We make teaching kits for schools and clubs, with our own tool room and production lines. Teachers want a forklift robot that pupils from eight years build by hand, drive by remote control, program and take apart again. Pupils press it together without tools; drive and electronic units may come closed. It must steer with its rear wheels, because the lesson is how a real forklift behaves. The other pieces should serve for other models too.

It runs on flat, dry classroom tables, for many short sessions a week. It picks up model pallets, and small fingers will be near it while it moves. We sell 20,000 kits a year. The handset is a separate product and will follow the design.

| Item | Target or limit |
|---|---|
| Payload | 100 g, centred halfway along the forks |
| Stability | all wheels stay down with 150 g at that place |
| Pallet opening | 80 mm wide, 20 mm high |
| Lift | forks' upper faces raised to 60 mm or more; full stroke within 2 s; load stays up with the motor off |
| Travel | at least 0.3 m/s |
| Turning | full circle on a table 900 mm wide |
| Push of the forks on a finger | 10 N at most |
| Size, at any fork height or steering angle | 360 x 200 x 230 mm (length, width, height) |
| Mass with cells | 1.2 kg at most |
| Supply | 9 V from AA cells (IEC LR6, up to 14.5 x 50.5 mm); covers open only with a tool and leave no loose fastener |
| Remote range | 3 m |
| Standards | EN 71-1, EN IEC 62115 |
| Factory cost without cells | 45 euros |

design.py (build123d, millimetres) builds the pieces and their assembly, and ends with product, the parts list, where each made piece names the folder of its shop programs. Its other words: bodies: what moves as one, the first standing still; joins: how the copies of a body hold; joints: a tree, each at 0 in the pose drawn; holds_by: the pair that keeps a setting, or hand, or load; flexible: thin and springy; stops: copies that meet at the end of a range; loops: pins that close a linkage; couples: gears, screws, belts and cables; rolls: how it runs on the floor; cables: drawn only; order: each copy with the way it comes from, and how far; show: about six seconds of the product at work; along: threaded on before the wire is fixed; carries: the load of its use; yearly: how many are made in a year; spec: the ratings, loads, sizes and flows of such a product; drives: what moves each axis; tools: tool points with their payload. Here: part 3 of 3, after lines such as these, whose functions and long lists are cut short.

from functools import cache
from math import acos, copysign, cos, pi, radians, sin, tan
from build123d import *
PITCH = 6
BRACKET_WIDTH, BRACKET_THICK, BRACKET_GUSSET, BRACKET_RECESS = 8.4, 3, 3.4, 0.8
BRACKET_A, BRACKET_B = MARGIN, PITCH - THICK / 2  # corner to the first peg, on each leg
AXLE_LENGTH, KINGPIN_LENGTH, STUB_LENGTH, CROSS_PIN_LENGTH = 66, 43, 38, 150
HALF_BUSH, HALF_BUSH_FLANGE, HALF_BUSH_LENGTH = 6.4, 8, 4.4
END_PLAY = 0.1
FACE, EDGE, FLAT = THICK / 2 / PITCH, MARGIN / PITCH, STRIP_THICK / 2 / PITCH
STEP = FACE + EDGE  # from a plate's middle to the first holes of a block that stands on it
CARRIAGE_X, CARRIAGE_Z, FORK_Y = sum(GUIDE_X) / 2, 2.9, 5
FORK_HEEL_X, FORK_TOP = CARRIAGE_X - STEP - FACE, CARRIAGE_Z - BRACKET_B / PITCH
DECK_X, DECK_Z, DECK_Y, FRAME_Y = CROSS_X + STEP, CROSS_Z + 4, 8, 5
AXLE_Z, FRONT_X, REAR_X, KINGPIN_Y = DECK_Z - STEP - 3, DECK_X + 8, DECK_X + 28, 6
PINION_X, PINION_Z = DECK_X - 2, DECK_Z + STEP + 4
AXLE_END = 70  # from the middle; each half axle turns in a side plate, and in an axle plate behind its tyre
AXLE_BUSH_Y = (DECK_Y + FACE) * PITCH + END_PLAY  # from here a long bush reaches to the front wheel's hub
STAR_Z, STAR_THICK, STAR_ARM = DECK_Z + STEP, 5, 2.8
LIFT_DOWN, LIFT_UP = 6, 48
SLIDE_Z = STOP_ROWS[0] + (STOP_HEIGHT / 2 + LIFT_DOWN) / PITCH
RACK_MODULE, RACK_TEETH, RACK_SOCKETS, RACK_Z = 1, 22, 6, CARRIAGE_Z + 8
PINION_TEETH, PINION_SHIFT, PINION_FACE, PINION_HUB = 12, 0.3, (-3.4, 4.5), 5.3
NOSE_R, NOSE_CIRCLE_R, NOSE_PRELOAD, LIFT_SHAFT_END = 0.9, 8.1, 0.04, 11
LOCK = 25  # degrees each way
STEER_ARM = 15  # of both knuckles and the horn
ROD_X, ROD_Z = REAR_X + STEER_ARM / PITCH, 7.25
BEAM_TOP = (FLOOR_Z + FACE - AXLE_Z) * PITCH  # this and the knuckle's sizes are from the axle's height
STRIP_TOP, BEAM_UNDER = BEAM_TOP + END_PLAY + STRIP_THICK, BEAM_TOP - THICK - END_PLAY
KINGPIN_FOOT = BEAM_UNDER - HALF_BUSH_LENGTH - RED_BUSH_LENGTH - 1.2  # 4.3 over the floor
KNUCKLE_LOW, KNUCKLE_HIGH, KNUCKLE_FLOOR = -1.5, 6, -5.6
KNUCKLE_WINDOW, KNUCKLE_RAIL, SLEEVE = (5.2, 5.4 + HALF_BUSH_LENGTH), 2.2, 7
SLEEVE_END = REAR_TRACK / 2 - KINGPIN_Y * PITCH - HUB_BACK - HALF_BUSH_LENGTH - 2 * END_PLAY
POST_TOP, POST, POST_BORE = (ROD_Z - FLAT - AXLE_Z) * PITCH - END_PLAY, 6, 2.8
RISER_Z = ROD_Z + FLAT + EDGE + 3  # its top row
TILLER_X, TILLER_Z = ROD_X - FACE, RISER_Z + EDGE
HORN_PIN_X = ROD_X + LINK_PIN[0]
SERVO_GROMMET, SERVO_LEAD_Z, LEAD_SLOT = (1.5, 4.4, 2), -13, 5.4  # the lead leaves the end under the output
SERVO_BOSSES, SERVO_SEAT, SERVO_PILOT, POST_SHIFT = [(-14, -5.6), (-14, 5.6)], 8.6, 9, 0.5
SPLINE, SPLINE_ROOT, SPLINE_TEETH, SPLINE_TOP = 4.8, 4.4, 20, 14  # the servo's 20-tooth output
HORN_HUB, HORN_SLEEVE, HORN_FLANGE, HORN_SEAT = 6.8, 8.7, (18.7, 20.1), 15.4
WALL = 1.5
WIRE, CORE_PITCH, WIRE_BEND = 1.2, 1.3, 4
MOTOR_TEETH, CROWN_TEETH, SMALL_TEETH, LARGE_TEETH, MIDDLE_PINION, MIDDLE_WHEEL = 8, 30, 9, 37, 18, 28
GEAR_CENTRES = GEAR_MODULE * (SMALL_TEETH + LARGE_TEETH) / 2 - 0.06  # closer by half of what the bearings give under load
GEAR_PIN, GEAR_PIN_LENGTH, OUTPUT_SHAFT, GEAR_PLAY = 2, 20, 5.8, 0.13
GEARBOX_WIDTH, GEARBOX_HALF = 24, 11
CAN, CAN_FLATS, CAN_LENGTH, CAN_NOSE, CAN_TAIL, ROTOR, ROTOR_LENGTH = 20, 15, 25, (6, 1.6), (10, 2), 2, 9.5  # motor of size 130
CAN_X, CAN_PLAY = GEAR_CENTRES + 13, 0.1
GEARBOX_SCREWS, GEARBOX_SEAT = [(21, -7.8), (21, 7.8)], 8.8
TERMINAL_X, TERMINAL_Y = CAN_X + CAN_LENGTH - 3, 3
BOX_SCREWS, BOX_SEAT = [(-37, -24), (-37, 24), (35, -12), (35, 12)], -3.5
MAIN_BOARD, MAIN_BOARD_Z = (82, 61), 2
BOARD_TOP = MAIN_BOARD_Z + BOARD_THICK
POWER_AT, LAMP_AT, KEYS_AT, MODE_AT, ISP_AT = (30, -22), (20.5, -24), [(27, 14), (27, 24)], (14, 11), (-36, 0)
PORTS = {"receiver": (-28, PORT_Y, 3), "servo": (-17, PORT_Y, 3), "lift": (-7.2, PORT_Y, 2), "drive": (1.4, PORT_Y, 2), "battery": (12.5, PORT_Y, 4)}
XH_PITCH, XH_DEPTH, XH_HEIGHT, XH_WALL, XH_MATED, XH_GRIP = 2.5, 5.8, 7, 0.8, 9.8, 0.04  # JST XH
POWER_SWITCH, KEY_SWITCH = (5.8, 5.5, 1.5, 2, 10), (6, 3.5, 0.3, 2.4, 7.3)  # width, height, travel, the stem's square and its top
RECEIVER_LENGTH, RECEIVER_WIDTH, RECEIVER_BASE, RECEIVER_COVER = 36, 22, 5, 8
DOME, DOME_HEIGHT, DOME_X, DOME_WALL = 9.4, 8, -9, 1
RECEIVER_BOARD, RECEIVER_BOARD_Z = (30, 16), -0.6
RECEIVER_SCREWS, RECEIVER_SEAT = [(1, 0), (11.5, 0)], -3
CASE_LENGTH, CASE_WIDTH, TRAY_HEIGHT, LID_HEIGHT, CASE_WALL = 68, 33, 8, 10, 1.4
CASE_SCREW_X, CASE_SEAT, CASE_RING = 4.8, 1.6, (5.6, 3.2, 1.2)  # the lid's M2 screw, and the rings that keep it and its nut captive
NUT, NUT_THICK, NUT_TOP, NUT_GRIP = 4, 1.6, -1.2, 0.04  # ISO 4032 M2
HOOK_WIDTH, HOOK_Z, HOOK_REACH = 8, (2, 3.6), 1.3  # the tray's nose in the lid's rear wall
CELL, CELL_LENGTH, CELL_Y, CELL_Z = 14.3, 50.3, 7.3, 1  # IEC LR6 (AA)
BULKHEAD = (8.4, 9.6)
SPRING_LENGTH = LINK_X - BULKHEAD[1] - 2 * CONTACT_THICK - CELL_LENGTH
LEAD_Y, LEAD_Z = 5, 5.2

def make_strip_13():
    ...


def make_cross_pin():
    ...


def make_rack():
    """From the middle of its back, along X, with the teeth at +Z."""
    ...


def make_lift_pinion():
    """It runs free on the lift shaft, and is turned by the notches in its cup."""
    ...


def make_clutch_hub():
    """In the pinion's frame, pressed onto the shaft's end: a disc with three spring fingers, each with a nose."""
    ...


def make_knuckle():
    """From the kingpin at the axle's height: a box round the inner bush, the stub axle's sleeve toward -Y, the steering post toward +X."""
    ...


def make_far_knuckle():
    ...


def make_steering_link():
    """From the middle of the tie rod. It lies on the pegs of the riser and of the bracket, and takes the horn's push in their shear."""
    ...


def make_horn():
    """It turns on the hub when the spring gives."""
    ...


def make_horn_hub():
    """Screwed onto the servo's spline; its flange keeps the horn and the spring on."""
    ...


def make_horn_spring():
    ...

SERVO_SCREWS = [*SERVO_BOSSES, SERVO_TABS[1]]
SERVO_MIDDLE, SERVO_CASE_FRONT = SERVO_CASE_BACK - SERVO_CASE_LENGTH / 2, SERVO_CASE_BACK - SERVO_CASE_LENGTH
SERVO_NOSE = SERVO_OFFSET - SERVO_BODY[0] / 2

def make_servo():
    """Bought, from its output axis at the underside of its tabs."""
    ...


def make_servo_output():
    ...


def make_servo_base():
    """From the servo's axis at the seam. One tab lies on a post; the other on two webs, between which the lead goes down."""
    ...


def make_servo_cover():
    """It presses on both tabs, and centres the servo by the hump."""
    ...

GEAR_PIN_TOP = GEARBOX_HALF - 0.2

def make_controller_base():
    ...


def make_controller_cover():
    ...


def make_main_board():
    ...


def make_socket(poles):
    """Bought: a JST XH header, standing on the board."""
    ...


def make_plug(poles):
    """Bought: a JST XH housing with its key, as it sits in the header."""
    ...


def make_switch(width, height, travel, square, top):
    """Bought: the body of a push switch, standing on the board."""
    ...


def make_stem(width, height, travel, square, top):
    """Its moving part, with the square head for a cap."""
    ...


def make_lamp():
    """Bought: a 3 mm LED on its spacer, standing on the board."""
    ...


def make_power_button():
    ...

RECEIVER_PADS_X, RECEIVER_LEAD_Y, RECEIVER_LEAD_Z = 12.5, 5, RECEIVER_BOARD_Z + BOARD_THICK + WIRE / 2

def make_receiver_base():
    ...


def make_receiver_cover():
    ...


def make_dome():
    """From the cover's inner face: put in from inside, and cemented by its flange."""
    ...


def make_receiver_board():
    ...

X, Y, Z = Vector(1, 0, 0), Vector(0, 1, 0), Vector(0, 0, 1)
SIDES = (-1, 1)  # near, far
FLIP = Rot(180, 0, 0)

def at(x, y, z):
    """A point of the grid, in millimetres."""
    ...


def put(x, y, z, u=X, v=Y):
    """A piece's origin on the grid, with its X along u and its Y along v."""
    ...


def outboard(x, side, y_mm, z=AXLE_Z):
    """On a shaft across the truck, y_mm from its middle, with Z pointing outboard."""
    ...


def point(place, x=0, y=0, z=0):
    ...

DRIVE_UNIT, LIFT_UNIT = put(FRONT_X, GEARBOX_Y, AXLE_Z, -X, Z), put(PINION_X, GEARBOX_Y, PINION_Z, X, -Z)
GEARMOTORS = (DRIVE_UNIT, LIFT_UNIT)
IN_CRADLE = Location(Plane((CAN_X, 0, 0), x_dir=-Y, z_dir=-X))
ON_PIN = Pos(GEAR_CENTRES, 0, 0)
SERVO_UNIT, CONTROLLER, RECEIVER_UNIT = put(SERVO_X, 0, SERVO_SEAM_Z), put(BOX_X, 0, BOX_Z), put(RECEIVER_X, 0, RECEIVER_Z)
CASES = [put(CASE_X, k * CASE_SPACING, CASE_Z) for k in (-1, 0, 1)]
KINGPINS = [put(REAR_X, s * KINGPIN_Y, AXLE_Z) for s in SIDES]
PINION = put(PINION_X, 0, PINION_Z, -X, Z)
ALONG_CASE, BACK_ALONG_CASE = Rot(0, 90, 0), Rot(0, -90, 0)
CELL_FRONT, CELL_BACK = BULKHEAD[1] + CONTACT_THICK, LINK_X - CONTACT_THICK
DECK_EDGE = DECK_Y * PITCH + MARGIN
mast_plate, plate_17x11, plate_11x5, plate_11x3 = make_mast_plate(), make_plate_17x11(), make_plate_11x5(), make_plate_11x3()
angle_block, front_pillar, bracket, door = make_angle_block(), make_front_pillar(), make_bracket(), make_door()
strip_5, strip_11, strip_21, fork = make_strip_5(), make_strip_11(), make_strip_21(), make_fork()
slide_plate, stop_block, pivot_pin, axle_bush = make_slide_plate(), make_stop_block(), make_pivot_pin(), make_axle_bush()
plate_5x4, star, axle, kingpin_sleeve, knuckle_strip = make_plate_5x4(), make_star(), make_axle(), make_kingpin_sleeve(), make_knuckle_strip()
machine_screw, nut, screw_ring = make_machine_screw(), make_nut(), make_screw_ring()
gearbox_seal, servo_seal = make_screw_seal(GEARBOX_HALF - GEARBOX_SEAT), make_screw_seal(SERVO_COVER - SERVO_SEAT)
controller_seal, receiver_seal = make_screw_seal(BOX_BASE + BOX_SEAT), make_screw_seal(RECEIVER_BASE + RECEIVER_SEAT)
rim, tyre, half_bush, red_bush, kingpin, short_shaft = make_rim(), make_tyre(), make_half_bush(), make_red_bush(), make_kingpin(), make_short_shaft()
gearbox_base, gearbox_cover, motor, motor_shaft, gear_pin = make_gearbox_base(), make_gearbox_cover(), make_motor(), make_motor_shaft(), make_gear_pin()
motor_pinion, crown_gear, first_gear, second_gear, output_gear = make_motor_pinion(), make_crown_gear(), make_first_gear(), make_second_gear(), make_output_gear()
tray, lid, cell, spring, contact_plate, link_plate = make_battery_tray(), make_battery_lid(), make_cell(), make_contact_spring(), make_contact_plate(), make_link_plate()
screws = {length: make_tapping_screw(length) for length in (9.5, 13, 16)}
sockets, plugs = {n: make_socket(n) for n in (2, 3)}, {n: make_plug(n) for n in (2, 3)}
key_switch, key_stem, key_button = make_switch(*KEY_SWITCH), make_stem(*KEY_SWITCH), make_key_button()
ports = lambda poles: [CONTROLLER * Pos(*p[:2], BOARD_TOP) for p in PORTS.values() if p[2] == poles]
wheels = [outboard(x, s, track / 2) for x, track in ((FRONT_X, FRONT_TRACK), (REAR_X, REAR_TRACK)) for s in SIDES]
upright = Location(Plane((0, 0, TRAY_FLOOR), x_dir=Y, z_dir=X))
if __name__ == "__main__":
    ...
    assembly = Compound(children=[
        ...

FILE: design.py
        *[put(CARRIAGE_X - STEP, -FORK_Y, CARRIAGE_Z + k, Y, Z) * plate_11x3 for k in (0, 18)],  # Carriage plate
        *[put(CARRIAGE_X - EDGE - FLAT, -FORK_Y, CARRIAGE_Z + k, Y, Z) * strip_11 for k in (6, 8)],  # Cross strip
        *[put(CARRIAGE_X - EDGE - FLAT, k * FORK_Y, CARRIAGE_Z + 11, Z, Y) * strip_5 for k in (-1, 0, 1)],  # Short strip
        *[put(FORK_HEEL_X, s * FORK_Y, FORK_TOP, -X, Z) * bracket for s in SIDES],  # Fork bracket
        *[put(FORK_HEEL_X - BRACKET_A / PITCH, s * FORK_Y, FORK_TOP - FLAT, -X, -Y) * fork for s in SIDES],  # Fork
        *[put(CARRIAGE_X, s * (FORK_Y + FACE), SLIDE_Z, Z, s * Y) * slide_plate for s in SIDES],  # Slide plate
        put(CARRIAGE_X + EDGE, 0, RACK_Z, Z, -Y) * make_rack(),  # Rack-1
        PINION * make_lift_pinion(),  # Lift pinion-1
        PINION * make_clutch_hub(),  # Clutch hub-1
        PINION * Pos(0, 0, LIFT_SHAFT_END - KINGPIN_LENGTH) * kingpin,  # Lift shaft-1
        LIFT_UNIT * Pos(0, 0, -GEARBOX_HALF - END_PLAY) * FLIP * half_bush,  # Lift bush-1
        put(DECK_X, -FRAME_Y, DECK_Z + STEP + 10, -Z, X) * plate_11x5,  # Lift motor plate-1
        put(DECK_X + 2, -FRAME_Y - FACE, DECK_Z + FACE, Z, -Y) * bracket,  # Lift brace-1
        *[put(DECK_X, s * (DECK_EDGE + STAR_THICK / 2) / PITCH, STAR_Z, X, Z) * star for s in SIDES],  # Star
        outboard(DECK_X, 1, -CROSS_PIN_LENGTH / 2, STAR_Z) * make_cross_pin(),  # Cross pin-1
        *[outboard(DECK_X, s, DECK_EDGE + STAR_THICK, STAR_Z) * half_bush for s in SIDES],  # Star bush
        *[unit * gearbox_base for unit in GEARMOTORS],  # Gearbox base
        *[unit * gearbox_cover for unit in GEARMOTORS],  # Gearbox cover
        *[unit * Pos(*p, GEARBOX_SEAT) * screws[16] for unit in GEARMOTORS for p in GEARBOX_SCREWS],  # Gearbox screw
        *[unit * Pos(*p, GEARBOX_SEAT) * gearbox_seal for unit in GEARMOTORS for p in GEARBOX_SCREWS],  # Gearbox seal
        *[unit * IN_CRADLE * motor for unit in GEARMOTORS],  # Motor
        *[unit * IN_CRADLE * motor_shaft for unit in GEARMOTORS],  # Motor shaft
        *[unit * IN_CRADLE * motor_pinion for unit in GEARMOTORS],  # Motor pinion

        *[unit * ON_PIN * Pos(0, 0, GEAR_PIN_TOP - GEAR_PIN_LENGTH) * gear_pin for unit in GEARMOTORS],  # Gear pin
        *[unit * ON_PIN * crown_gear for unit in GEARMOTORS],  # Crown gear
        *[unit * first_gear for unit in GEARMOTORS],  # First gear
        *[unit * ON_PIN * second_gear for unit in GEARMOTORS],  # Second gear
        *[unit * output_gear for unit in GEARMOTORS],  # Output gear
        *[outboard(FRONT_X, s, AXLE_END - AXLE_LENGTH) * axle for s in SIDES],  # Front axle
        *[put(FRONT_X - 2, s * DECK_Y, AXLE_Z, X, Z) * plate_5x4 for s in SIDES],  # Axle plate
        *[outboard(FRONT_X, s, AXLE_BUSH_Y) * axle_bush for s in SIDES],  # Axle bush
        outboard(FRONT_X, 1, (FRAME_Y - FACE) * PITCH - END_PLAY) * FLIP * half_bush,  # Inner axle bush-1
        *[wheel * rim for wheel in wheels],  # Rim
        *[wheel * tyre for wheel in wheels],  # Tyre
        KINGPINS[0] * make_knuckle(),  # Near knuckle-1
        KINGPINS[1] * make_far_knuckle(),  # Far knuckle-1
        *[k * Pos(0, 0, KINGPIN_FOOT) * kingpin for k in KINGPINS],  # Kingpin
        *[k * Pos(0, 0, BEAM_TOP) * kingpin_sleeve for k in KINGPINS],  # Kingpin sleeve
        *[put(REAR_X, s * KINGPIN_Y, AXLE_Z + STRIP_TOP / PITCH - FLAT, s * Y, X) * knuckle_strip for s in SIDES],  # Knuckle strip
        *[k * Pos(0, 0, BEAM_UNDER - HALF_BUSH_LENGTH) * half_bush for k in KINGPINS],  # Kingpin bush
        *[k * place * red_bush for k in KINGPINS for place in (Pos(0, 0, KNUCKLE_HIGH), Pos(0, 0, BEAM_UNDER - HALF_BUSH_LENGTH) * FLIP)],  # Red bush
        *[outboard(REAR_X, s, KINGPIN_Y * PITCH + KNUCKLE_WINDOW[0] + END_PLAY) * short_shaft for s in SIDES],  # Stub axle
        *[outboard(REAR_X, s, KINGPIN_Y * PITCH + y) * turn * half_bush for s in SIDES for y, turn in ((KNUCKLE_WINDOW[1] - END_PLAY, FLIP), (SLEEVE_END + END_PLAY, Pos()))],  # Stub bush
        put(ROD_X, -KINGPIN_Y, ROD_Z, Y, X) * make_strip_13(),  # Tie rod-1
        *[k * Pos(STEER_ARM, 0, POST_TOP) * pivot_pin for k in KINGPINS],  # Pivot pin
        put(ROD_X, 0, RISER_Z, Y, -Z) * plate_5x4,  # Steering riser-1
        put(TILLER_X, 1, TILLER_Z, -Z, -X) * bracket,  # Steering bracket-1
        put(ROD_X, 0, TILLER_Z + FLAT) * make_steering_link(),  # Steering link-1
        SERVO_UNIT * make_servo_base(),  # Servo base-1
        SERVO_UNIT * make_servo_cover(),  # Servo cover-1
        SERVO_UNIT * make_servo(),  # Servo-1
        SERVO_UNIT * make_servo_output(),  # Servo output-1
        SERVO_UNIT * make_horn(),  # Horn-1
        SERVO_UNIT * make_horn_hub(),  # Horn hub-1
        SERVO_UNIT * make_horn_spring(),  # Horn spring-1
        SERVO_UNIT * Pos(0, 0, HORN_SEAT) * machine_screw,  # Horn screw-1
        *[SERVO_UNIT * Pos(*p, SERVO_SEAT) * screws[16] for p in SERVO_SCREWS],  # Servo screw
        *[SERVO_UNIT * Pos(*p, SERVO_SEAT) * servo_seal for p in SERVO_SCREWS],  # Servo seal
        CONTROLLER * make_controller_base(),  # Controller base-1
        CONTROLLER * make_controller_cover(),  # Controller cover-1
        CONTROLLER * Pos(0, 0, MAIN_BOARD_Z) * make_main_board(),  # Main board-1
        *[CONTROLLER * Pos(*p, BOX_SEAT) * FLIP * screws[13] for p in BOX_SCREWS],  # Controller screw
        *[CONTROLLER * Pos(*p, BOX_SEAT) * FLIP * controller_seal for p in BOX_SCREWS],  # Controller seal
        *[port * sockets[2] for port in ports(2)],  # Two-pole socket
        *[port * sockets[3] for port in ports(3)],  # Three-pole socket
        *[port * make_socket(4) for port in ports(4)],  # Four-pole socket
        *[port * plugs[2] for port in ports(2)],  # Two-pole plug
        *[port * plugs[3] for port in ports(3)],  # Three-pole plug
        *[port * make_plug(4) for port in ports(4)],  # Four-pole plug
        CONTROLLER * Pos(*POWER_AT, BOARD_TOP) * make_switch(*POWER_SWITCH),  # Power switch-1
        CONTROLLER * Pos(*POWER_AT, BOARD_TOP) * make_stem(*POWER_SWITCH),  # Power stem-1
        CONTROLLER * Pos(*POWER_AT, BOARD_TOP) * make_power_button(),  # Power button-1
        *[CONTROLLER * Pos(*p, BOARD_TOP) * key_switch for p in KEYS_AT],  # Key switch
        *[CONTROLLER * Pos(*p, BOARD_TOP) * key_stem for p in KEYS_AT],  # Key stem
        *[CONTROLLER * Pos(*p, BOARD_TOP) * key_button for p in KEYS_AT],  # Key button
        CONTROLLER * Pos(*LAMP_AT, BOARD_TOP) * make_lamp(),  # Power lamp-1
        RECEIVER_UNIT * make_receiver_base(),  # Receiver base-1
        RECEIVER_UNIT * make_receiver_cover(),  # Receiver cover-1
        RECEIVER_UNIT * Pos(DOME_X, 0, RECEIVER_COVER - WALL) * make_dome(),  # Dome-1
        RECEIVER_UNIT * Pos(0, 0, RECEIVER_BOARD_Z) * make_receiver_board(),  # Receiver board-1
        *[RECEIVER_UNIT * Pos(*p, RECEIVER_SEAT) * FLIP * screws[9.5] for p in RECEIVER_SCREWS],  # Receiver screw
        *[RECEIVER_UNIT * Pos(*p, RECEIVER_SEAT) * FLIP * receiver_seal for p in RECEIVER_SCREWS],  # Receiver seal
        *[case * tray for case in CASES],  # Battery tray
        *[case * lid for case in CASES],  # Battery lid
        *[case * Pos(CASE_SCREW_X, 0, CASE_SEAT) * machine_screw for case in CASES],  # Lid screw
        *[case * Pos(CASE_SCREW_X, 0, NUT_TOP - NUT_THICK) * Rot(0, 0, 90) * nut for case in CASES],  # Lid nut
        *[case * Pos(CASE_SCREW_X, 0, NUT_TOP - NUT_THICK) * FLIP * screw_ring for case in CASES],  # Nut ring
        *[case * Pos(CASE_SCREW_X, 0, LID_HEIGHT - CASE_RING[2]) * screw_ring for case in CASES],  # Screw ring
        *[case * Pos(x, 0, 0) * Rot(0, 0, turn) * upright * contact_plate for case in CASES for x, turn in ((CELL_FRONT, 180), (BULKHEAD[1], 0))],  # Contact plate
        *[case * Pos(CELL_BACK, 0, 0) * upright * link_plate for case in CASES],  # Link plate
        *[case * place * spring for case in CASES for place in (Pos(CELL_FRONT, -CELL_Y, CELL_Z) * ALONG_CASE, Pos(CELL_BACK, CELL_Y, CELL_Z) * BACK_ALONG_CASE)],  # Contact spring
        *[case * place * cell for case in CASES for place in (Pos(CELL_FRONT + SPRING_LENGTH, -CELL_Y, CELL_Z) * ALONG_CASE, Pos(CELL_BACK - SPRING_LENGTH, CELL_Y, CELL_Z) * BACK_ALONG_CASE)],  # Cell
    ])

# ================================================================ the product
GREY, BLUE, RED, WHITE, ORANGE = "#a9adb0 plastic", "#1478dc plastic", "#a3181c plastic", "#e2e2e2 plastic", "#f06a10 plastic"
SMOKE, BLACK, PURPLE = "#55585a plastic", "#141416 plastic", "#7a1f8c plastic"
CLEAR_BLUE, CLEAR_GREEN, CLEAR_ORANGE = "translucent #1b62a8 plastic", "translucent #2f6b14 plastic", "translucent #d9772a plastic"
ABS, ACETAL, NYLON, STAINLESS = "ABS", "acetal (POM)", "PA6", "stainless steel 304"
MOTOR, SERVO = "brushed DC motor, size 130, 6 V, 11500 rpm, 0.9 A at stall", "micro servo MG92B, 0.3 N m at 5 V"
LATCHING, TACTILE = "latching push switch 5.8 x 5.8, 30 V 0.1 A", "tactile switch 6 x 6 x 7.3, 12 V 50 mA"
BOTH = (1, 2)  # near and far; drive and lift


def made(folder, finish, *names, material=ABS):
    return {name: {"folder": folder, "material": material, "finish": finish} for name in names}


def bought(name, what, finish, material, grams, **more):
    return {name: {"bought": what, "finish": finish, "material": material, "grams": grams, **more}}


def copies(name, *numbers):
    return [f"{name}-{n}" for n in numbers]


def every(name, count):
    return copies(name, *range(1, count + 1))


def joined(how, first, *others):
    return [[first, other, how] for other in others]


def pressed(first, *others):
    return joined("press", first, *others)


def xyz(vector):
    return [round(v, 3) for v in vector]


def hinge(name, on, where, axis, **more):
    return {"name": name, "type": "hinge", "on": on, "moves": name, "at": xyz(where), "axis": xyz(axis), **more}


def start(*names):
    return {"put": list(names)}


def step(way, travel, *names):
    return {"put": list(names), "from": xyz(way), "travel": travel}


def path(name, *moves):
    return {"put": [name], "path": [xyz(move) for move in moves]}


def group(name, *steps):
    return {"group": name, "steps": list(steps)}


def wire(finish, corners):
    """One core along a line of corners, each of them rounded."""
    ways = [(b - a).normalized() for a, b in zip(corners, corners[1:])]
    through = [(corners[0], ways[0])]
    for corner, before, after in zip(corners[1:], ways, ways[1:]):
        run = WIRE_BEND * tan(radians(before.get_angle(after)) / 2)
        through += [(corner - before * run, before), (corner + after * run, after)]
    through.append((corners[-1], ways[-1]))
    return {"d": WIRE, "finish": f"{finish} plastic", "through": [["frame", xyz(p), xyz(way)] for p, way in through]}


def lead(colours, corners):
    """Cores side by side; each corner is a point and the step from one core to the next."""
    return [wire(colour, [p + across * (k - (len(colours) - 1) / 2) for p, across in corners]) for k, colour in enumerate(colours)]


def plug_top(port):
    return point(CONTROLLER, *PORTS[port][:2], BOARD_TOP + XH_MATED)


OVER_PLUGS = plug_top("battery").Z + 1.5 * WIRE_BEND


def up_to(port, y, z):
    """The end of a lead that runs along the far side at y and z: up the controller's side, over its edge and into the port."""
    top = plug_top(port)
    across = X * XH_PITCH
    return [(Vector(top.X, y, z), across - Z * XH_PITCH), (Vector(top.X, y, OVER_PLUGS), across), (Vector(top.X, top.Y, OVER_PLUGS), across), (top, across)]


def motor_lead(unit, port, y, z):
    terminals, apart = point(unit, TERMINAL_X, 0, CAN_FLATS / 2 + 0.4), -Z * 2 * TERMINAL_Y
    return lead(("red", "black"), [(terminals, apart), (terminals + Y * 12, apart), (Vector(terminals.X, y, z), -Z * XH_PITCH), *up_to(port, y, z)])


def servo_lead(y, z):
    """It rises inside the case, and is gripped in the seam."""
    inside = [(SERVO_NOSE - SERVO_GROMMET[0], SERVO_LEAD_Z), (SERVO_BOSSES[0][0], SERVO_LEAD_Z), (SERVO_BOSSES[0][0], -WIRE / 2 - 0.1)]
    bend = point(SERVO_UNIT, SERVO_CASE_FRONT - 7, 0, inside[-1][1])
    rise, *rest = up_to("servo", y, z)
    way = [(point(SERVO_UNIT, x, 0, height), Y * CORE_PITCH) for x, height in inside]
    return lead(("black", "red", "white"), [*way, (bend, (X + Y) * CORE_PITCH), (Vector(bend.X, y, z), (X + Y) * CORE_PITCH), (rise[0], (X + Z) * XH_PITCH), *rest])


def receiver_lead():
    pads, top = point(RECEIVER_UNIT, RECEIVER_PADS_X, RECEIVER_LEAD_Y, RECEIVER_LEAD_Z), plug_top("receiver")
    drop, across = pads + X * 12, -Y * CORE_PITCH
    over = [(Vector(drop.X, pads.Y, OVER_PLUGS), across), (Vector(top.X, pads.Y, OVER_PLUGS), X * XH_PITCH + across), (Vector(top.X, top.Y, OVER_PLUGS), X * XH_PITCH)]
    return lead(("black", "red", "white"), [(pads, across), (drop, across), *over, (top, X * XH_PITCH)])


def battery_wires(y):
    """The three cases in series; the two ends run round the controller to its plug."""
    eye = lambda case, side: point(case, BULKHEAD[1], side * LEAD_Y, LEAD_Z)
    out = lambda case, side: point(case, -WIRE_BEND, side * LEAD_Y, LEAD_Z)
    wires = [wire("red", [eye(a, 1), out(a, 1), out(b, -1), eye(b, -1)]) for a, b in zip(CASES, CASES[1:])]
    high = out(CASES[0], -1) + Z * 2.1 * WIRE_BEND
    ways = (("black", -1, [eye(CASES[0], -1), out(CASES[0], -1), high, Vector(high.X, y, high.Z)]), ("red", 1, [eye(CASES[-1], 1)]))
    for colour, side, way in ways:
        wires.append(wire(colour, way + [p + X * side * 1.5 * XH_PITCH for p, _ in up_to("battery", way[-1].Y, way[-1].Z)]))
    return wires


# Each gearmotor: its name, its number, its place, the joint of its output gear, and that joint's sense about Y.
TRAINS = [("drive", 1, DRIVE_UNIT, "drive", -1), ("lift", 2, LIFT_UNIT, "pinion", 1)]


def gear_bodies(name, n, *_):
    gears = {f"{name} {gear.lower()}": [f"{gear}-{n}"] for gear in ("Second gear", "First gear", "Crown gear")}
    return {**gears, f"{name} rotor": [f"Motor shaft-{n}", f"Motor pinion-{n}"]}


def gear_joints(name, n, unit, output, sense):
    pin, along = point(unit, GEAR_CENTRES), point(unit, 1) - point(unit)
    gears = [hinge(f"{name} {gear}", "frame", where, Y * sense) for gear, where in (("second gear", pin), ("first gear", point(unit)), ("crown gear", pin))]
    return gears + [hinge(f"{name} rotor", "frame", point(unit, CAN_X), along * sense)]


def gear_couples(name, n, unit, output, sense):
    joints = [output] + [f"{name} {gear}" for gear in ("second gear", "first gear", "crown gear", "rotor")]
    gears = [f"{gear}-{n}" for gear in ("Output gear", "Second gear", "First gear", "Crown gear", "Motor pinion")]
    ratios = [-LARGE_TEETH / SMALL_TEETH, -MIDDLE_WHEEL / MIDDLE_PINION, -LARGE_TEETH / SMALL_TEETH, CROWN_TEETH / MOTOR_TEETH]
    return [{"follows": joints[k + 1], "drive": joints[k], "ratio": ratio, "between": [gears[k + 1], gears[k]]} for k, ratio in enumerate(ratios)]


def gearmotor_steps(name, n, unit, *_):
    nose = point(unit) - point(unit, 1)
    inside = [f"Gear pin-{n}", f"Crown gear-{n}", f"@{name} motor", f"First gear-{n}", f"Second gear-{n}", f"Output gear-{n}", f"Gearbox cover-{n}"]
    return [group(f"{name} motor", start(f"Motor-{n}", f"Motor shaft-{n}"), step(nose, 10, f"Motor pinion-{n}")),
            group(f"{name} gearmotor", start(f"Gearbox base-{n}"), *[step(Y, 25, piece) for piece in inside], step(Y, 20, *copies("Gearbox screw", 2 * n - 1, 2 * n)),
                  step(Y, 5, *copies("Gearbox seal", 2 * n - 1, 2 * n)))]


def case_steps(n):
    minus, plus = 2 * n - 1, 2 * n
    return [group(f"minus contact {n}", start(f"Contact plate-{minus}"), step(X, 5, f"Contact spring-{minus}")),
            group(f"link contact {n}", start(f"Link plate-{n}"), step(-X, 5, f"Contact spring-{plus}")),
            group(f"battery case {n}", start(f"Battery tray-{n}"), step(-Z, 10, f"Lid nut-{n}"), step(-Z, 10, f"Nut ring-{n}"),
                  step(Z, 20, f"@minus contact {n}"), step(Z, 20, f"@link contact {n}"), step(Z, 20, f"Contact plate-{plus}"),
                  step(Z, 20, f"Cell-{minus}"), step(Z, 20, f"Cell-{plus}"), path(f"Battery lid-{n}", X * HOOK_REACH, Z * 15), step(Z, 18, f"Lid screw-{n}"), step(Z, 5, f"Screw ring-{n}"))]


def side_steps(n, name, out):
    """What is built aside for one side of the truck; out points outboard."""
    a, b = 2 * n - 1, 2 * n
    return [group(f"{name} knuckle", start(f"{name.title()} knuckle-1"), step(-Z, 25, f"Kingpin-{n}"), step(-Z, 30, f"Knuckle strip-{n}"),
                  step(Z, 12, f"Red bush-{a}"), step(Z, 15, f"Stub bush-{a}"), step(out, 30, f"Stub axle-{n}"), step(out, 25, f"Stub bush-{b}")),
            group(f"{name} carriage bar", start(f"Carriage bar-{a}"), step(-out, 8, f"Upper slat-{a}", f"Lower slat-{a}"), step(out, 8, f"Slide plate-{n}")),
            group(f"{name} fork", start(f"Fork-{n}"), step(Z, 8, f"Fork bracket-{n}")),
            group(f"{name} mast", start(f"Mast plate-{n}"), step(-out, 8, *copies("Guide bar", a, b)), step(-out, 15, *copies("Stop block", a, b)),
                  step(-out, 8, *copies("Guide strip", *range(4 * n - 3, 4 * n + 1))), step(out, 8, *copies("Tie bar", a, b), f"Mast bracket-{n}"), step(-out, 25, f"Mast extension-{n}")),
            group(f"{name} front post", start(f"Cab post-{n}"), step(X, 8, f"Front pillar-{n}"), step(X, 8, f"Door strip-{n}"), step(out, 8, f"Door-{n}")),
            group(f"{name} rear post", start(f"Rear pillar-{n}"), step(X, 8, f"Pillar strip-{n}"))]


def side_joins(n, name):
    a, b = 2 * n - 1, 2 * n
    return [*pressed(f"Spine plate-{n}", "Floor plate-1", "Rear beam-1", "Servo base-1"),
            *pressed(f"Keel bar-{n}", "Floor plate-1", "Rear beam-1", "Rear wall-1"),
            *pressed(f"Side plate-{n}", "Floor plate-1", "Front deck-1", "Middle deck-1"),
            *pressed("Middle deck-1", f"Skirt plate-{n}"),
            *pressed("Front deck-1", f"Axle plate-{n}", f"Star-{n}", f"Cab post-{n}"),
            *pressed("Cross pin-1", f"Star-{n}", f"Star bush-{n}"),
            *pressed(f"Middle rail-{n}", "Middle deck-1", "Rear deck-1", "Seat plate-1"),
            *pressed(f"Rear rail-{n}", "Rear deck-1", "Rear wall-1"),
            *pressed(f"Front pillar-{n}", f"Cab post-{n}", f"Door strip-{n}", f"Door-{n}", "Roof cross strip-1", *copies("Roof side strip", n, n + 2)),
            *pressed(f"Rear pillar-{n}", "Rear deck-1", f"Pillar strip-{n}", "Roof cross strip-2", *copies("Roof side strip", n, n + 2)),
            *pressed(f"Mast plate-{n}", "Cross plate-1", f"Mast bracket-{n}", *copies("Guide bar", a, b), *copies("Stop block", a, b), *copies("Tie bar", a, b)),
            *pressed(f"Mast extension-{n}", f"Top plate-{n}", "Top bar-1", *copies("Tie bar", a, b)),
            *pressed(f"Mast bracket-{n}", "Cross plate-1"),
            *pressed(f"Mast brace-{n}", "Cross plate-1", "Front deck-1"),
            *pressed(f"Top plate-{n}", "Receiver base-1"),
            *[join for k in (a, b) for join in pressed(f"Guide bar-{k}", *copies("Guide strip", 2 * k - 1, 2 * k))],
            *pressed(f"Carriage bar-{a}", f"Upper slat-{a}", f"Lower slat-{a}", f"Slide plate-{n}"),
            *pressed("Carriage bar-2", f"Upper slat-{b}", f"Lower slat-{b}"),
            *pressed(f"Fork bracket-{n}", f"Fork-{n}", "Carriage plate-1"),
            *pressed(f"Front axle-{n}", f"Axle bush-{n}", f"Rim-{n}"),
            *pressed("Rear beam-1", f"Kingpin sleeve-{n}"),
            *pressed(f"{name} knuckle-1", f"Kingpin-{n}", f"Knuckle strip-{n}", f"Pivot pin-{n}"),
            *pressed(f"Kingpin-{n}", f"Kingpin bush-{n}", *copies("Red bush", a, b)),
            *pressed(f"Stub axle-{n}", f"Rim-{n + 2}", *copies("Stub bush", a, b))]


NAMED_SIDES = [(1, "near", -Y), (2, "far", Y)]
SOCKETS, PLUGS = ([*every(f"Two-pole {half}", 2), *every(f"Three-pole {half}", 2), f"Four-pole {half}-1"] for half in ("socket", "plug"))
# Each button: its joint, its kind and number, its place, and its switch's travel.
BUTTONS = [("power button", "Power", 1, POWER_AT, POWER_SWITCH[2]), *[(f"key {n}", "Key", n, place, KEY_SWITCH[2]) for n, place in enumerate(KEYS_AT, 1)]]
SWITCHES, STEMS, CAPS = ([f"{kind} {part}-{n}" for _, kind, n, _, _ in BUTTONS] for part in ("switch", "stem", "button"))
FORK_MIDDLE = at(FORK_HEEL_X - BRACKET_A / PITCH - 5, 0, FORK_TOP + BRACKET_THICK / PITCH)
PAYLOAD_KG = 0.1

product = {
    "name": "Snap-block forklift robot",
    "yearly": 20000,
    "pieces": {
        **made("mast_plate", GREY, "Mast plate"),
        **made("cross_plate", GREY, "Cross plate"),
        **made("plate_17x11", GREY, "Floor plate", "Front deck", "Rear deck"),
        **made("rear_wall", GREY, "Rear wall"),
        **made("plate_11x5", GREY, "Middle deck", "Shelf", "Lift motor plate"),
        **made("plate_11x5", BLUE, "Side plate"),
        **made("rear_beam", BLUE, "Rear beam"),
        **made("plate_11x3", BLUE, "Skirt plate", "Shelf leg", "Controller rest", "Seat plate", "Mast extension", "Carriage plate"),
        **made("plate_10x3", BLUE, "Top plate"),
        **made("plate_11x2", GREY, "Spine plate"),
        **made("plate_5x4", PURPLE, "Steering riser"),
        **made("plate_5x4", BLUE, "Axle plate"),
        **made("bar_21", RED, "Guide bar", "Carriage bar", "Top bar"),
        **made("bar_11", CLEAR_GREEN, "Keel bar", "Seat bar", "Upper slat", "Carriage cap"),
        **made("bar_5", CLEAR_BLUE, "Tie bar", "Lower slat"),
        **made("angle_block", CLEAR_BLUE, "Middle rail", "Rear rail", "Cab post", "Rear pillar"),
        **made("front_pillar", CLEAR_BLUE, "Front pillar"),
        **made("strip_5", WHITE, "Shelf tie", "Door strip", "Short strip"),
        **made("knuckle_strip", WHITE, "Knuckle strip"),
        **made("steering_link", WHITE, "Steering link"),
        **made("strip_11", WHITE, "Pillar strip", "Roof side strip", "Guide strip", "Cross strip"),
        **made("fork", WHITE, "Fork"),
        **made("strip_13", WHITE, "Tie rod"),
        **made("strip_21", WHITE, "Roof cross strip"),
        **made("bracket", ORANGE, "Skirt bracket", "Mast bracket", "Mast brace", "Lift brace", "Fork bracket", "Steering bracket"),
        **made("door", CLEAR_ORANGE, "Door"),
        **made("star", ORANGE, "Star"),
        **made("cross_pin", "stainless steel", "Cross pin", material=STAINLESS),
        **made("axle", "stainless steel", "Front axle", material=STAINLESS),
        **made("kingpin", "stainless steel", "Kingpin", "Lift shaft", material=STAINLESS),
        **made("short_shaft", "stainless steel", "Stub axle", material=STAINLESS),
        **made("half_bush", GREY, "Lift bush", "Inner axle bush", "Star bush", "Kingpin bush", "Stub bush", material=ACETAL),
        **made("axle_bush", GREY, "Axle bush", material=ACETAL),
        **made("kingpin_sleeve", GREY, "Kingpin sleeve", material=ACETAL),
        **made("red_bush", RED, "Red bush", material="TPE"),
        **made("rim", ORANGE, "Rim"),
        **made("tyre", "#626466 rubber", "Tyre", material="TPE"),
        **made("slide_plate", WHITE, "Slide plate", material=ACETAL),
        **made("stop_block", WHITE, "Stop block"),
        **made("rack", BLUE, "Rack"),
        **made("lift_pinion", ORANGE, "Lift pinion", material=NYLON),
        **made("clutch_hub", WHITE, "Clutch hub", material=ACETAL),
        **made("knuckle", ORANGE, "Near knuckle"),
        **made("far_knuckle", ORANGE, "Far knuckle"),
        **made("pivot_pin", ORANGE, "Pivot pin", material=ACETAL),
        **made("horn", WHITE, "Horn", material=ACETAL),
        **made("horn_hub", WHITE, "Horn hub", material=NYLON),
        "Horn spring": {"folder": "horn_spring", "material": "spring steel", "finish": "steel", "flexible": True},
        **made("servo_base", SMOKE, "Servo base"),
        **made("servo_cover", WHITE, "Servo cover"),
        **made("gearbox_base", SMOKE, "Gearbox base"),
        **made("gearbox_cover", WHITE, "Gearbox cover"),
        **made("motor_pinion", WHITE, "Motor pinion", material=NYLON),
        **made("crown_gear", WHITE, "Crown gear", material=ACETAL),
        **made("first_gear", WHITE, "First gear", material=NYLON),
        **made("second_gear", WHITE, "Second gear", material=ACETAL),
        **made("output_gear", WHITE, "Output gear", material=NYLON),
        **made("controller_base", GREY, "Controller base"),
        **made("controller_cover", BLACK, "Controller cover"),
        **made("power_button", ORANGE, "Power button"),
        **made("key_button", BLACK, "Key button"),
        **made("main_board", "green", "Main board", material="FR4"),
        **made("receiver_base", SMOKE, "Receiver base"),
        **made("receiver_cover", WHITE, "Receiver cover"),
        **made("dome", BLACK, "Dome", material="PC"),  # a black grade that passes infrared
        **made("receiver_board", "green", "Receiver board", material="FR4"),
        **made("battery_tray", SMOKE, "Battery tray"),
        **made("battery_lid", WHITE, "Battery lid"),
        **made("screw_ring", WHITE, "Screw ring", "Nut ring"),
        **made("contact_plate", "nickel", "Contact plate", material="steel DC01"),
        **made("link_plate", "nickel", "Link plate", material="steel DC01"),
        **made("contact_spring", "nickel", "Contact spring", material="spring steel"),
        **bought("Motor", MOTOR, "zinc steel", "steel", 17),
        **bought("Motor shaft", MOTOR, "steel", "steel", 0.8),
        **bought("Servo", SERVO, BLACK, "plastic", 12.5),
        **bought("Servo output", SERVO, "brass", "brass", 1.3, threads=[{"male": False, "d": 2, "pitch": 0.4, "from": [0, 0, SPLINE_TOP], "to": [0, 0, SPLINE_TOP - 6]}]),
        **bought("Two-pole socket", "JST B2B-XH-A header, 3 A", WHITE, "PA66", 0.2),
        **bought("Three-pole socket", "JST B3B-XH-A header, 3 A", WHITE, "PA66", 0.3),
        **bought("Four-pole socket", "JST B4B-XH-A header, 3 A", WHITE, "PA66", 0.4),
        **bought("Two-pole plug", "JST XHP-2 plug with crimp contacts, 3 A", WHITE, "PA66", 0.2),
        **bought("Three-pole plug", "JST XHP-3 plug with crimp contacts, 3 A", WHITE, "PA66", 0.3),
        **bought("Four-pole plug", "JST XHP-4 plug with crimp contacts, 3 A", WHITE, "PA66", 0.3),
        **bought("Power switch", LATCHING, BLACK, "plastic", 0.4),
        **bought("Power stem", LATCHING, WHITE, "plastic", 0.06),
        **bought("Key switch", TACTILE, BLACK, "plastic", 0.25),
        **bought("Key stem", TACTILE, BLACK, "plastic", 0.06),
        **bought("Power lamp", "red LED 3 mm on a spacer, 2 V 10 mA", RED, "epoxy", 0.2),
        **bought("Gearbox seal", "black two-part epoxy, 16 mm3", BLACK, "epoxy", 0.02),
        **bought("Servo seal", "black two-part epoxy, 19 mm3", BLACK, "epoxy", 0.02),
        **bought("Controller seal", "black two-part epoxy, 56 mm3", BLACK, "epoxy", 0.07),
        **bought("Receiver seal", "black two-part epoxy, 13 mm3", BLACK, "epoxy", 0.015),
        "Cell": {"bought": "CELL AA", "grams": 23},
        "Gear pin": {"bought": f"ISO2338 {GEAR_PIN}x{GEAR_PIN_LENGTH}"},
        "Horn screw": {"bought": "ISO7045 M2x6"},
        "Receiver screw": {"bought": "TAPPING 2.2x9.5"},
        "Lid screw": {"bought": "ISO7045 M2x6"},
        "Lid nut": {"bought": "ISO4032 M2"},
        "Controller screw": {"bought": "TAPPING 2.2x13"},
        "Gearbox screw": {"bought": "TAPPING 2.2x16"},
        "Servo screw": {"bought": "TAPPING 2.2x16"},
    },
    "bodies": {
        "frame": ["Floor plate-1"],
        # Only the near front wheel is driven; the far one has its own half axle and runs free, so that neither skids in a turn
        "drive": ["Front axle-1", "Output gear-1", "Axle bush-1", "Rim-1", "Tyre-1"],
        "far front wheel": ["Front axle-2", "Axle bush-2", "Inner axle bush-1", "Rim-2", "Tyre-2"],
        "carriage": [*every("Carriage bar", 3), *every("Upper slat", 4), *every("Lower slat", 4), *every("Short strip", 3), "Rack-1",
                     *[c for name in ("Carriage cap", "Carriage plate", "Cross strip", "Fork bracket", "Fork", "Slide plate") for c in every(name, 2)]],
        "pinion": ["Lift pinion-1", "Clutch hub-1", "Lift shaft-1", "Lift bush-1", "Output gear-2"],
        "steer": ["Servo output-1", "Horn hub-1", "Horn spring-1", "Horn-1", "Horn screw-1"],
        "tie rod": ["Tie rod-1", "Steering riser-1", "Steering bracket-1", "Steering link-1"],
        **{f"{name} knuckle": [f"{name.title()} knuckle-1", f"Kingpin-{n}", f"Knuckle strip-{n}", f"Pivot pin-{n}", f"Kingpin bush-{n}", *copies("Red bush", 2 * n - 1, 2 * n)] for n, name, _ in NAMED_SIDES},
        **{f"{name} rear wheel": [f"Stub axle-{n}", f"Rim-{n + 2}", f"Tyre-{n + 2}", *copies("Stub bush", 2 * n - 1, 2 * n)] for n, name, _ in NAMED_SIDES},
        **{button[0]: [stem, knob] for button, stem, knob in zip(BUTTONS, STEMS, CAPS)},
        **{body: pieces for train in TRAINS for body, pieces in gear_bodies(*train).items()},
    },
    "joins": [
        *side_joins(1, "Near"), *side_joins(2, "Far"),
        *pressed("Skirt bracket-1", "Skirt plate-1", "Middle deck-1"),
        *pressed("Front deck-1", "Cross plate-1", "Shelf leg-1", "Lift motor plate-1"),
        *pressed("Lift brace-1", "Lift motor plate-1", "Front deck-1"),
        *pressed("Middle deck-1", "Shelf leg-2"),
        *pressed("Shelf-1", *every("Shelf leg", 2), "Controller rest-1"),
        *pressed("Shelf tie-1", *every("Shelf leg", 2)),
        *pressed("Controller base-1", "Controller rest-1", *every("Seat bar", 2)),
        *pressed("Seat plate-1", "Seat bar-1"),
        *pressed("Rear deck-1", "Seat bar-2", *every("Battery tray", 3)),
        *[join for n in (1, 2, 3) for join in pressed(f"Carriage bar-{n}", f"Short strip-{n}", *every("Carriage cap", 2), *every("Carriage plate", 2), *every("Cross strip", 2))],
        *pressed("Carriage bar-2", "Rack-1"),
        *pressed("Gearbox base-1", "Side plate-1", "Gear pin-1"),
        *pressed("Gearbox base-2", "Lift motor plate-1", "Gear pin-2"),
        *[[f"Motor pinion-{n}", f"Motor shaft-{n}", "press"] for n in BOTH],
        *pressed("Front axle-1", "Output gear-1"),
        *pressed("Front axle-2", "Inner axle bush-1"),
        *pressed("Lift shaft-1", "Output gear-2", "Clutch hub-1", "Lift bush-1"),
        *pressed("Clutch hub-1", "Lift pinion-1"),  # by its three noses, until they slip
        *[[f"Tyre-{n}", f"Rim-{n}", "press"] for n in (1, 2, 3, 4)],
        *pressed("Steering riser-1", "Tie rod-1", "Steering bracket-1", "Steering link-1"),
        *pressed("Steering bracket-1", "Steering link-1"),
        *pressed("Horn hub-1", "Servo output-1"),
        *joined("clamp", "Horn spring-1", "Horn hub-1", "Horn-1"),
        *[join for n in (1, 2, 3) for join in pressed(f"Battery tray-{n}", f"Lid nut-{n}", f"Link plate-{n}", *copies("Contact plate", 2 * n - 1, 2 * n))],
        *[[f"Screw ring-{n}", f"Battery lid-{n}", "glue"] for n in (1, 2, 3)],
        *[[f"Nut ring-{n}", f"Battery tray-{n}", "glue"] for n in (1, 2, 3)],
        ["Dome-1", "Receiver cover-1", "glue"],
        *[join for n in BOTH for join in joined("glue", f"Gearbox cover-{n}", *copies("Gearbox seal", 2 * n - 1, 2 * n))],
        *joined("glue", "Servo cover-1", *every("Servo seal", 3)),
        *joined("glue", "Controller base-1", *every("Controller seal", 4)),
        *joined("glue", "Receiver base-1", *every("Receiver seal", 2)),
        *joined("solder", "Main board-1", *SOCKETS, *SWITCHES, "Power lamp-1"),
        *[[plug, header, "press"] for plug, header in zip(PLUGS, SOCKETS)],  # held by their contacts' springs and two small bumps
        *[[knob, stem, "press"] for knob, stem in zip(CAPS, STEMS)],
        *[[f"Contact spring-{k}", holder, "solder"] for n in (1, 2, 3) for k, holder in ((2 * n - 1, f"Contact plate-{2 * n - 1}"), (2 * n, f"Link plate-{n}"))],
    ],
    "joints": [
        hinge("drive", "frame", at(FRONT_X, -FRAME_Y, AXLE_Z), -Y),
        hinge("far front wheel", "frame", at(FRONT_X, FRAME_Y, AXLE_Z), -Y),
        {"name": "lift", "type": "slide", "on": "frame", "moves": "carriage", "at": xyz(at(CARRIAGE_X, 0, RACK_Z)), "axis": xyz(Z), "range": [-LIFT_DOWN, LIFT_UP]},
        hinge("pinion", "frame", at(PINION_X, 0, PINION_Z), Y),
        hinge("steer", "frame", point(SERVO_UNIT, z=SPLINE_TOP), Z, range=[-LOCK, LOCK]),
        *[hinge(f"{name} knuckle", "frame", point(KINGPINS[n - 1], z=BEAM_TOP), Z) for n, name, _ in NAMED_SIDES],
        hinge("tie rod", "near knuckle", at(ROD_X, -KINGPIN_Y, ROD_Z), Z),
        *[hinge(f"{name} rear wheel", f"{name} knuckle", point(KINGPINS[n - 1]) + out * SLEEVE_END, -Y) for n, name, out in NAMED_SIDES],
        *[joint for train in TRAINS for joint in gear_joints(*train)],
        *[{"name": name, "type": "slide", "on": "frame", "moves": name, "at": xyz(point(CONTROLLER, *place, BOARD_TOP + 3)), "axis": xyz(-Z), "range": [0, travel], "holds_by": [stem, switch]}  # by the switch's own spring and latch
          for (name, _, _, place, travel), stem, switch in zip(BUTTONS, STEMS, SWITCHES)],
    ],
    "stops": [{"joint": "lift", "at": -LIFT_DOWN, "between": ["Slide plate-1", "Stop block-1"]}, {"joint": "lift", "at": LIFT_UP, "between": ["Slide plate-1", "Stop block-2"]},
              *[{"joint": button[0], "at": button[-1], "between": [stem, switch]} for button, stem, switch in zip(BUTTONS, STEMS, SWITCHES)]],
    "loops": [{"between": ["tie rod", "steer"], "at": xyz(at(HORN_PIN_X, 0, TILLER_Z + FLAT)), "axis": xyz(Z)},
              {"between": ["tie rod", "far knuckle"], "at": xyz(at(ROD_X, KINGPIN_Y, ROD_Z)), "axis": xyz(Z)}],
    "couples": [{"follows": "pinion", "drive": "lift", "ratio": 360 / (pi * RACK_MODULE * PINION_TEETH), "between": ["Lift pinion-1", "Rack-1"]},
                *[couple for train in TRAINS for couple in gear_couples(*train)]],
    "rolls": {"along": xyz(-X), "wheels": [["drive", "Tyre-1"], ["far front wheel", "Tyre-2"], ["near rear wheel", "Tyre-3"], ["far rear wheel", "Tyre-4"]], "driven_by": "drive"},

    # The motor gives 1 mN m running and 3.7 at stall; through 98.6 : 1 at 60% that is 0.06 and 0.22 N m, at 117 rpm unloaded.
    # The bridges cut the stall to 0.12 N m on the axle, 23 MPa in the last pinion's roots, and to 7 N on the carriage, which with its load needs 1.8 N.
    # The lift ends on its stops, where the clutch slips at the same 7 N and lets the motor run out. The gears' drag holds it without power.
    # The servo saver passes 0.05 to 0.07 N m of the servo's torque to the linkage, 5 N at most on the horn's pin
    "drives": [{"joint": "drive", "by": ["Motor-1", "Motor shaft-1"], "rated": 0.06, "peak": 0.12, "speed": 690},
               {"joint": "lift", "by": ["Motor-2", "Motor shaft-2"], "rated": 6, "peak": 7, "speed": 50},
               {"joint": "steer", "by": ["Servo-1", "Servo output-1"], "rated": 0.1, "peak": 0.3, "speed": 350}],
    "tools": [{"on": "Fork-1", "at": xyz(FORK_MIDDLE), "payload_kg": PAYLOAD_KG}],
    "carries": [{"on": every("Fork", 2), "newtons": 10 * PAYLOAD_KG}],
    # 9 V, 1.6 A at most: six AA cells in three cases in series -> battery plug -> resettable fuse -> transistor (4 A), by which the power switch cuts all three drives -> diode.
    # 9 V -> DRV8848 (1 A a bridge, 2 A at its peak, pulsed to 6 V): bridge A -> drive plug -> drive motor (limited to 0.55 A); bridge B -> lift plug -> lift motor (0.28 A).
    # 5 V, 2 A: AP63205 step-down converter -> ATmega328P, the servo (0.15 A steering, 0.7 A at stall; supply, ground and pulse by the servo plug) and the infrared receiver (1 mA; by the receiver plug).
    # The microcontroller reads both shunts and the driver's fault pin, and switches off a motor that has been at its limit for 0.5 s.
    # The cores are 0.14 mm2 (2 A) and the plugs bear 3 A. No lead crosses a joint, and there is no brake, encoder or fan.
    # Where a lead leaves its case, a drop of hot-melt takes the pull off its solder joints; the drops aren't drawn
    "cables": [*motor_lead(DRIVE_UNIT, "drive", 40, at(0, 0, AXLE_Z + 2).Z), *motor_lead(LIFT_UNIT, "lift", 39, at(0, 0, PINION_Z + 1).Z),
               *servo_lead(42.5, at(0, 0, DECK_Z + 2.5).Z), *receiver_lead(), *battery_wires(38)],
    "order": [
        *[aside for train in TRAINS for aside in gearmotor_steps(*train)],
        *[aside for side in NAMED_SIDES for aside in side_steps(*side)],
        *[aside for n in (1, 2, 3) for aside in case_steps(n)],
        *[group(f"wheel {n}", start(f"Rim-{n}"), step(Y if n % 2 else -Y, 25, f"Tyre-{n}")) for n in (1, 2, 3, 4)],
        group("servo saver", start("Horn-1"), step(Z, 10, "Horn spring-1"), step(Z, 12, "Horn hub-1")),
        group("servo module", start("Servo base-1"), step(Z, 20, "Servo-1", "Servo output-1"), step(Z, 16, "Servo cover-1"), step(Z, 22, *every("Servo screw", 3)), step(Z, 5, *every("Servo seal", 3)),
              step(Z, 6, "@servo saver"), step(Z, 12, "Horn screw-1")),
        group("main board", start("Main board-1"), step(Z, 5, *SOCKETS, "Power lamp-1"), *[step(Z, 5, *unit) for unit in zip(SWITCHES, STEMS)], step(Z, 5, *CAPS)),
        group("controller", start("Controller base-1"), step(Z, 5, "@main board"), step(Z, 20, "Controller cover-1"), step(-Z, 20, *every("Controller screw", 4)), step(-Z, 6, *every("Controller seal", 4))),
        group("receiver", start("Receiver cover-1"), step(-Z, 18, "Dome-1"), step(-Z, 5, "Receiver board-1"), step(-Z, 5, "Receiver base-1"), step(-Z, 12, *every("Receiver screw", 2)), step(-Z, 5, *every("Receiver seal", 2))),
        group("drive side", start("Side plate-1"), step(Y, 8, "@drive gearmotor")),
        group("lift unit", start("Lift motor plate-1"), step(Y, 8, "@lift gearmotor"), step(Y, 35, "Lift shaft-1"), step(Y, 18, "Lift pinion-1"), step(Y, 8, "Clutch hub-1"),
              step(-Y, 12, "Lift bush-1"), step(-Y, 8, "Lift brace-1")),
        group("tie rod", start("Tie rod-1"), step(Z, 8, "Steering riser-1"), step(-X, 8, "Steering bracket-1"), step(Z, 8, "Steering link-1")),
        group("near skirt", start("Skirt plate-1"), step(-Y, 8, "Skirt bracket-1")),
        group("middle deck", start("Middle deck-1"), step(-Z, 8, "@near skirt"), step(-Z, 8, "Skirt plate-2")),
        group("rear deck", start("Rear deck-1"), step(-Z, 8, *every("Rear rail", 2))),
        group("middle carriage bar", start("Carriage bar-2"), step(-Y, 8, "Upper slat-2", "Lower slat-2"), step(Y, 8, "Upper slat-4", "Lower slat-4"), step(X, 8, "Rack-1")),
        group("carriage", start("Carriage plate-1"), *[step(X, 8, f"@{name} carriage bar") for name in ("near", "middle", "far")],
              step(-X, 8, "Carriage plate-2", "Cross strip-1", *every("Short strip", 3)), step(-X, 8, "Cross strip-2"), step(-Z, 8, "Carriage cap-1"), step(Z, 8, "Carriage cap-2"),
              step(-X, 8, "@near fork"), step(-X, 8, "@far fork")),
        group("mast", start("@carriage"), step(-Y, 25, "@near mast"), step(Y, 25, "@far mast"), step(X, 8, "Top bar-1"), step(Z, 8, *every("Top plate", 2))),
        start("Floor plate-1"),
        step(Z, 8, *every("Spine plate", 2)),
        step(-Z, 8, "Rear beam-1"),
        step(-Z, 8, *every("Keel bar", 2)),
        step(Z, 30, "@drive side"),
        step(Z, 30, "Side plate-2"),
        step(Z, 30, "@servo module"),
        step(Z, 10, *every("Kingpin sleeve", 2)),
        step(Z, 30, "@near knuckle"),
        step(Z, 30, "@far knuckle"),
        step(-Z, 16, *every("Kingpin bush", 2)),
        step(-Z, 12, *copies("Red bush", 2, 4)),
        step(Z, 35, "@tie rod"),
        step(Z, 12, *every("Pivot pin", 2)),
        step(Z, 45, "@middle deck"),
        step(Z, 20, "Front deck-1"),
        step(-Z, 30, *every("Mast brace", 2), *every("Axle plate", 2)),
        *[step(out, 55, f"Front axle-{n}") for n, _, out in NAMED_SIDES],
        path("Inner axle bush-1", -Y * 23, -Z * 30),
        *[step(out, 20, f"Axle bush-{n}") for n, _, out in NAMED_SIDES],
        step(-X, 8, "Cross plate-1"),
        step(Z, 20, *every("Middle rail", 2), *every("Shelf leg", 2)),
        step(-Y, 20, "Shelf tie-1"),
        step(Z, 20, "Shelf-1", "Seat plate-1"),
        step(Z, 35, "@rear deck"),
        step(X, 12, "Rear wall-1"),
        step(Z, 12, "Controller rest-1", *every("Seat bar", 2)),
        *[step(Z, 90, f"@{name} {end} post") for _, name, _ in NAMED_SIDES for end in ("front", "rear")],
        step(Z, 110, "@lift unit"),
        *[step(out, 12, f"Star-{n}") for n, _, out in NAMED_SIDES],
        step(-Y, 140, "Cross pin-1"),
        *[step(out, 22, f"Star bush-{n}") for n, _, out in NAMED_SIDES],
        step(-X, 80, "@mast"),
        step(Z, 70, "@controller"),
        *[step(Z, 30, f"@battery case {n}") for n in (1, 2, 3)],
        *[path(f"Roof side strip-{n}", -Z * 3, out * 35) for n, _, out in NAMED_SIDES],
        step(Z, 12, *copies("Roof side strip", 3, 4), *every("Roof cross strip", 2)),
        step(Z, 25, "@receiver"),
        *[step(-Y if n % 2 else Y, 30, f"@wheel {n}") for n in (1, 2, 3, 4)],
        step(Z, 15, *PLUGS),
    ],
    "show": [{"move": {"lift": -LIFT_DOWN}, "seconds": 0.4}, {"move": {"drive": 200}, "seconds": 1.2}, {"move": {"lift": LIFT_UP}, "seconds": 1.4},
             {"move": {"drive": 0}, "seconds": 1.2}, {"move": {"steer": LOCK}, "seconds": 0.4}, {"move": {"steer": -LOCK}, "seconds": 0.6}, {"move": {"steer": 0, "lift": 0}, "seconds": 1.2}],
    "spec": {"grams": 900, "volts": 9, "loads": [{"on": fork, "newtons": 5 * PAYLOAD_KG, "way": xyz(-Z), "at": xyz(FORK_MIDDLE + Y * side * FORK_Y * PITCH)} for fork, side in zip(every("Fork", 2), SIDES)]},
}
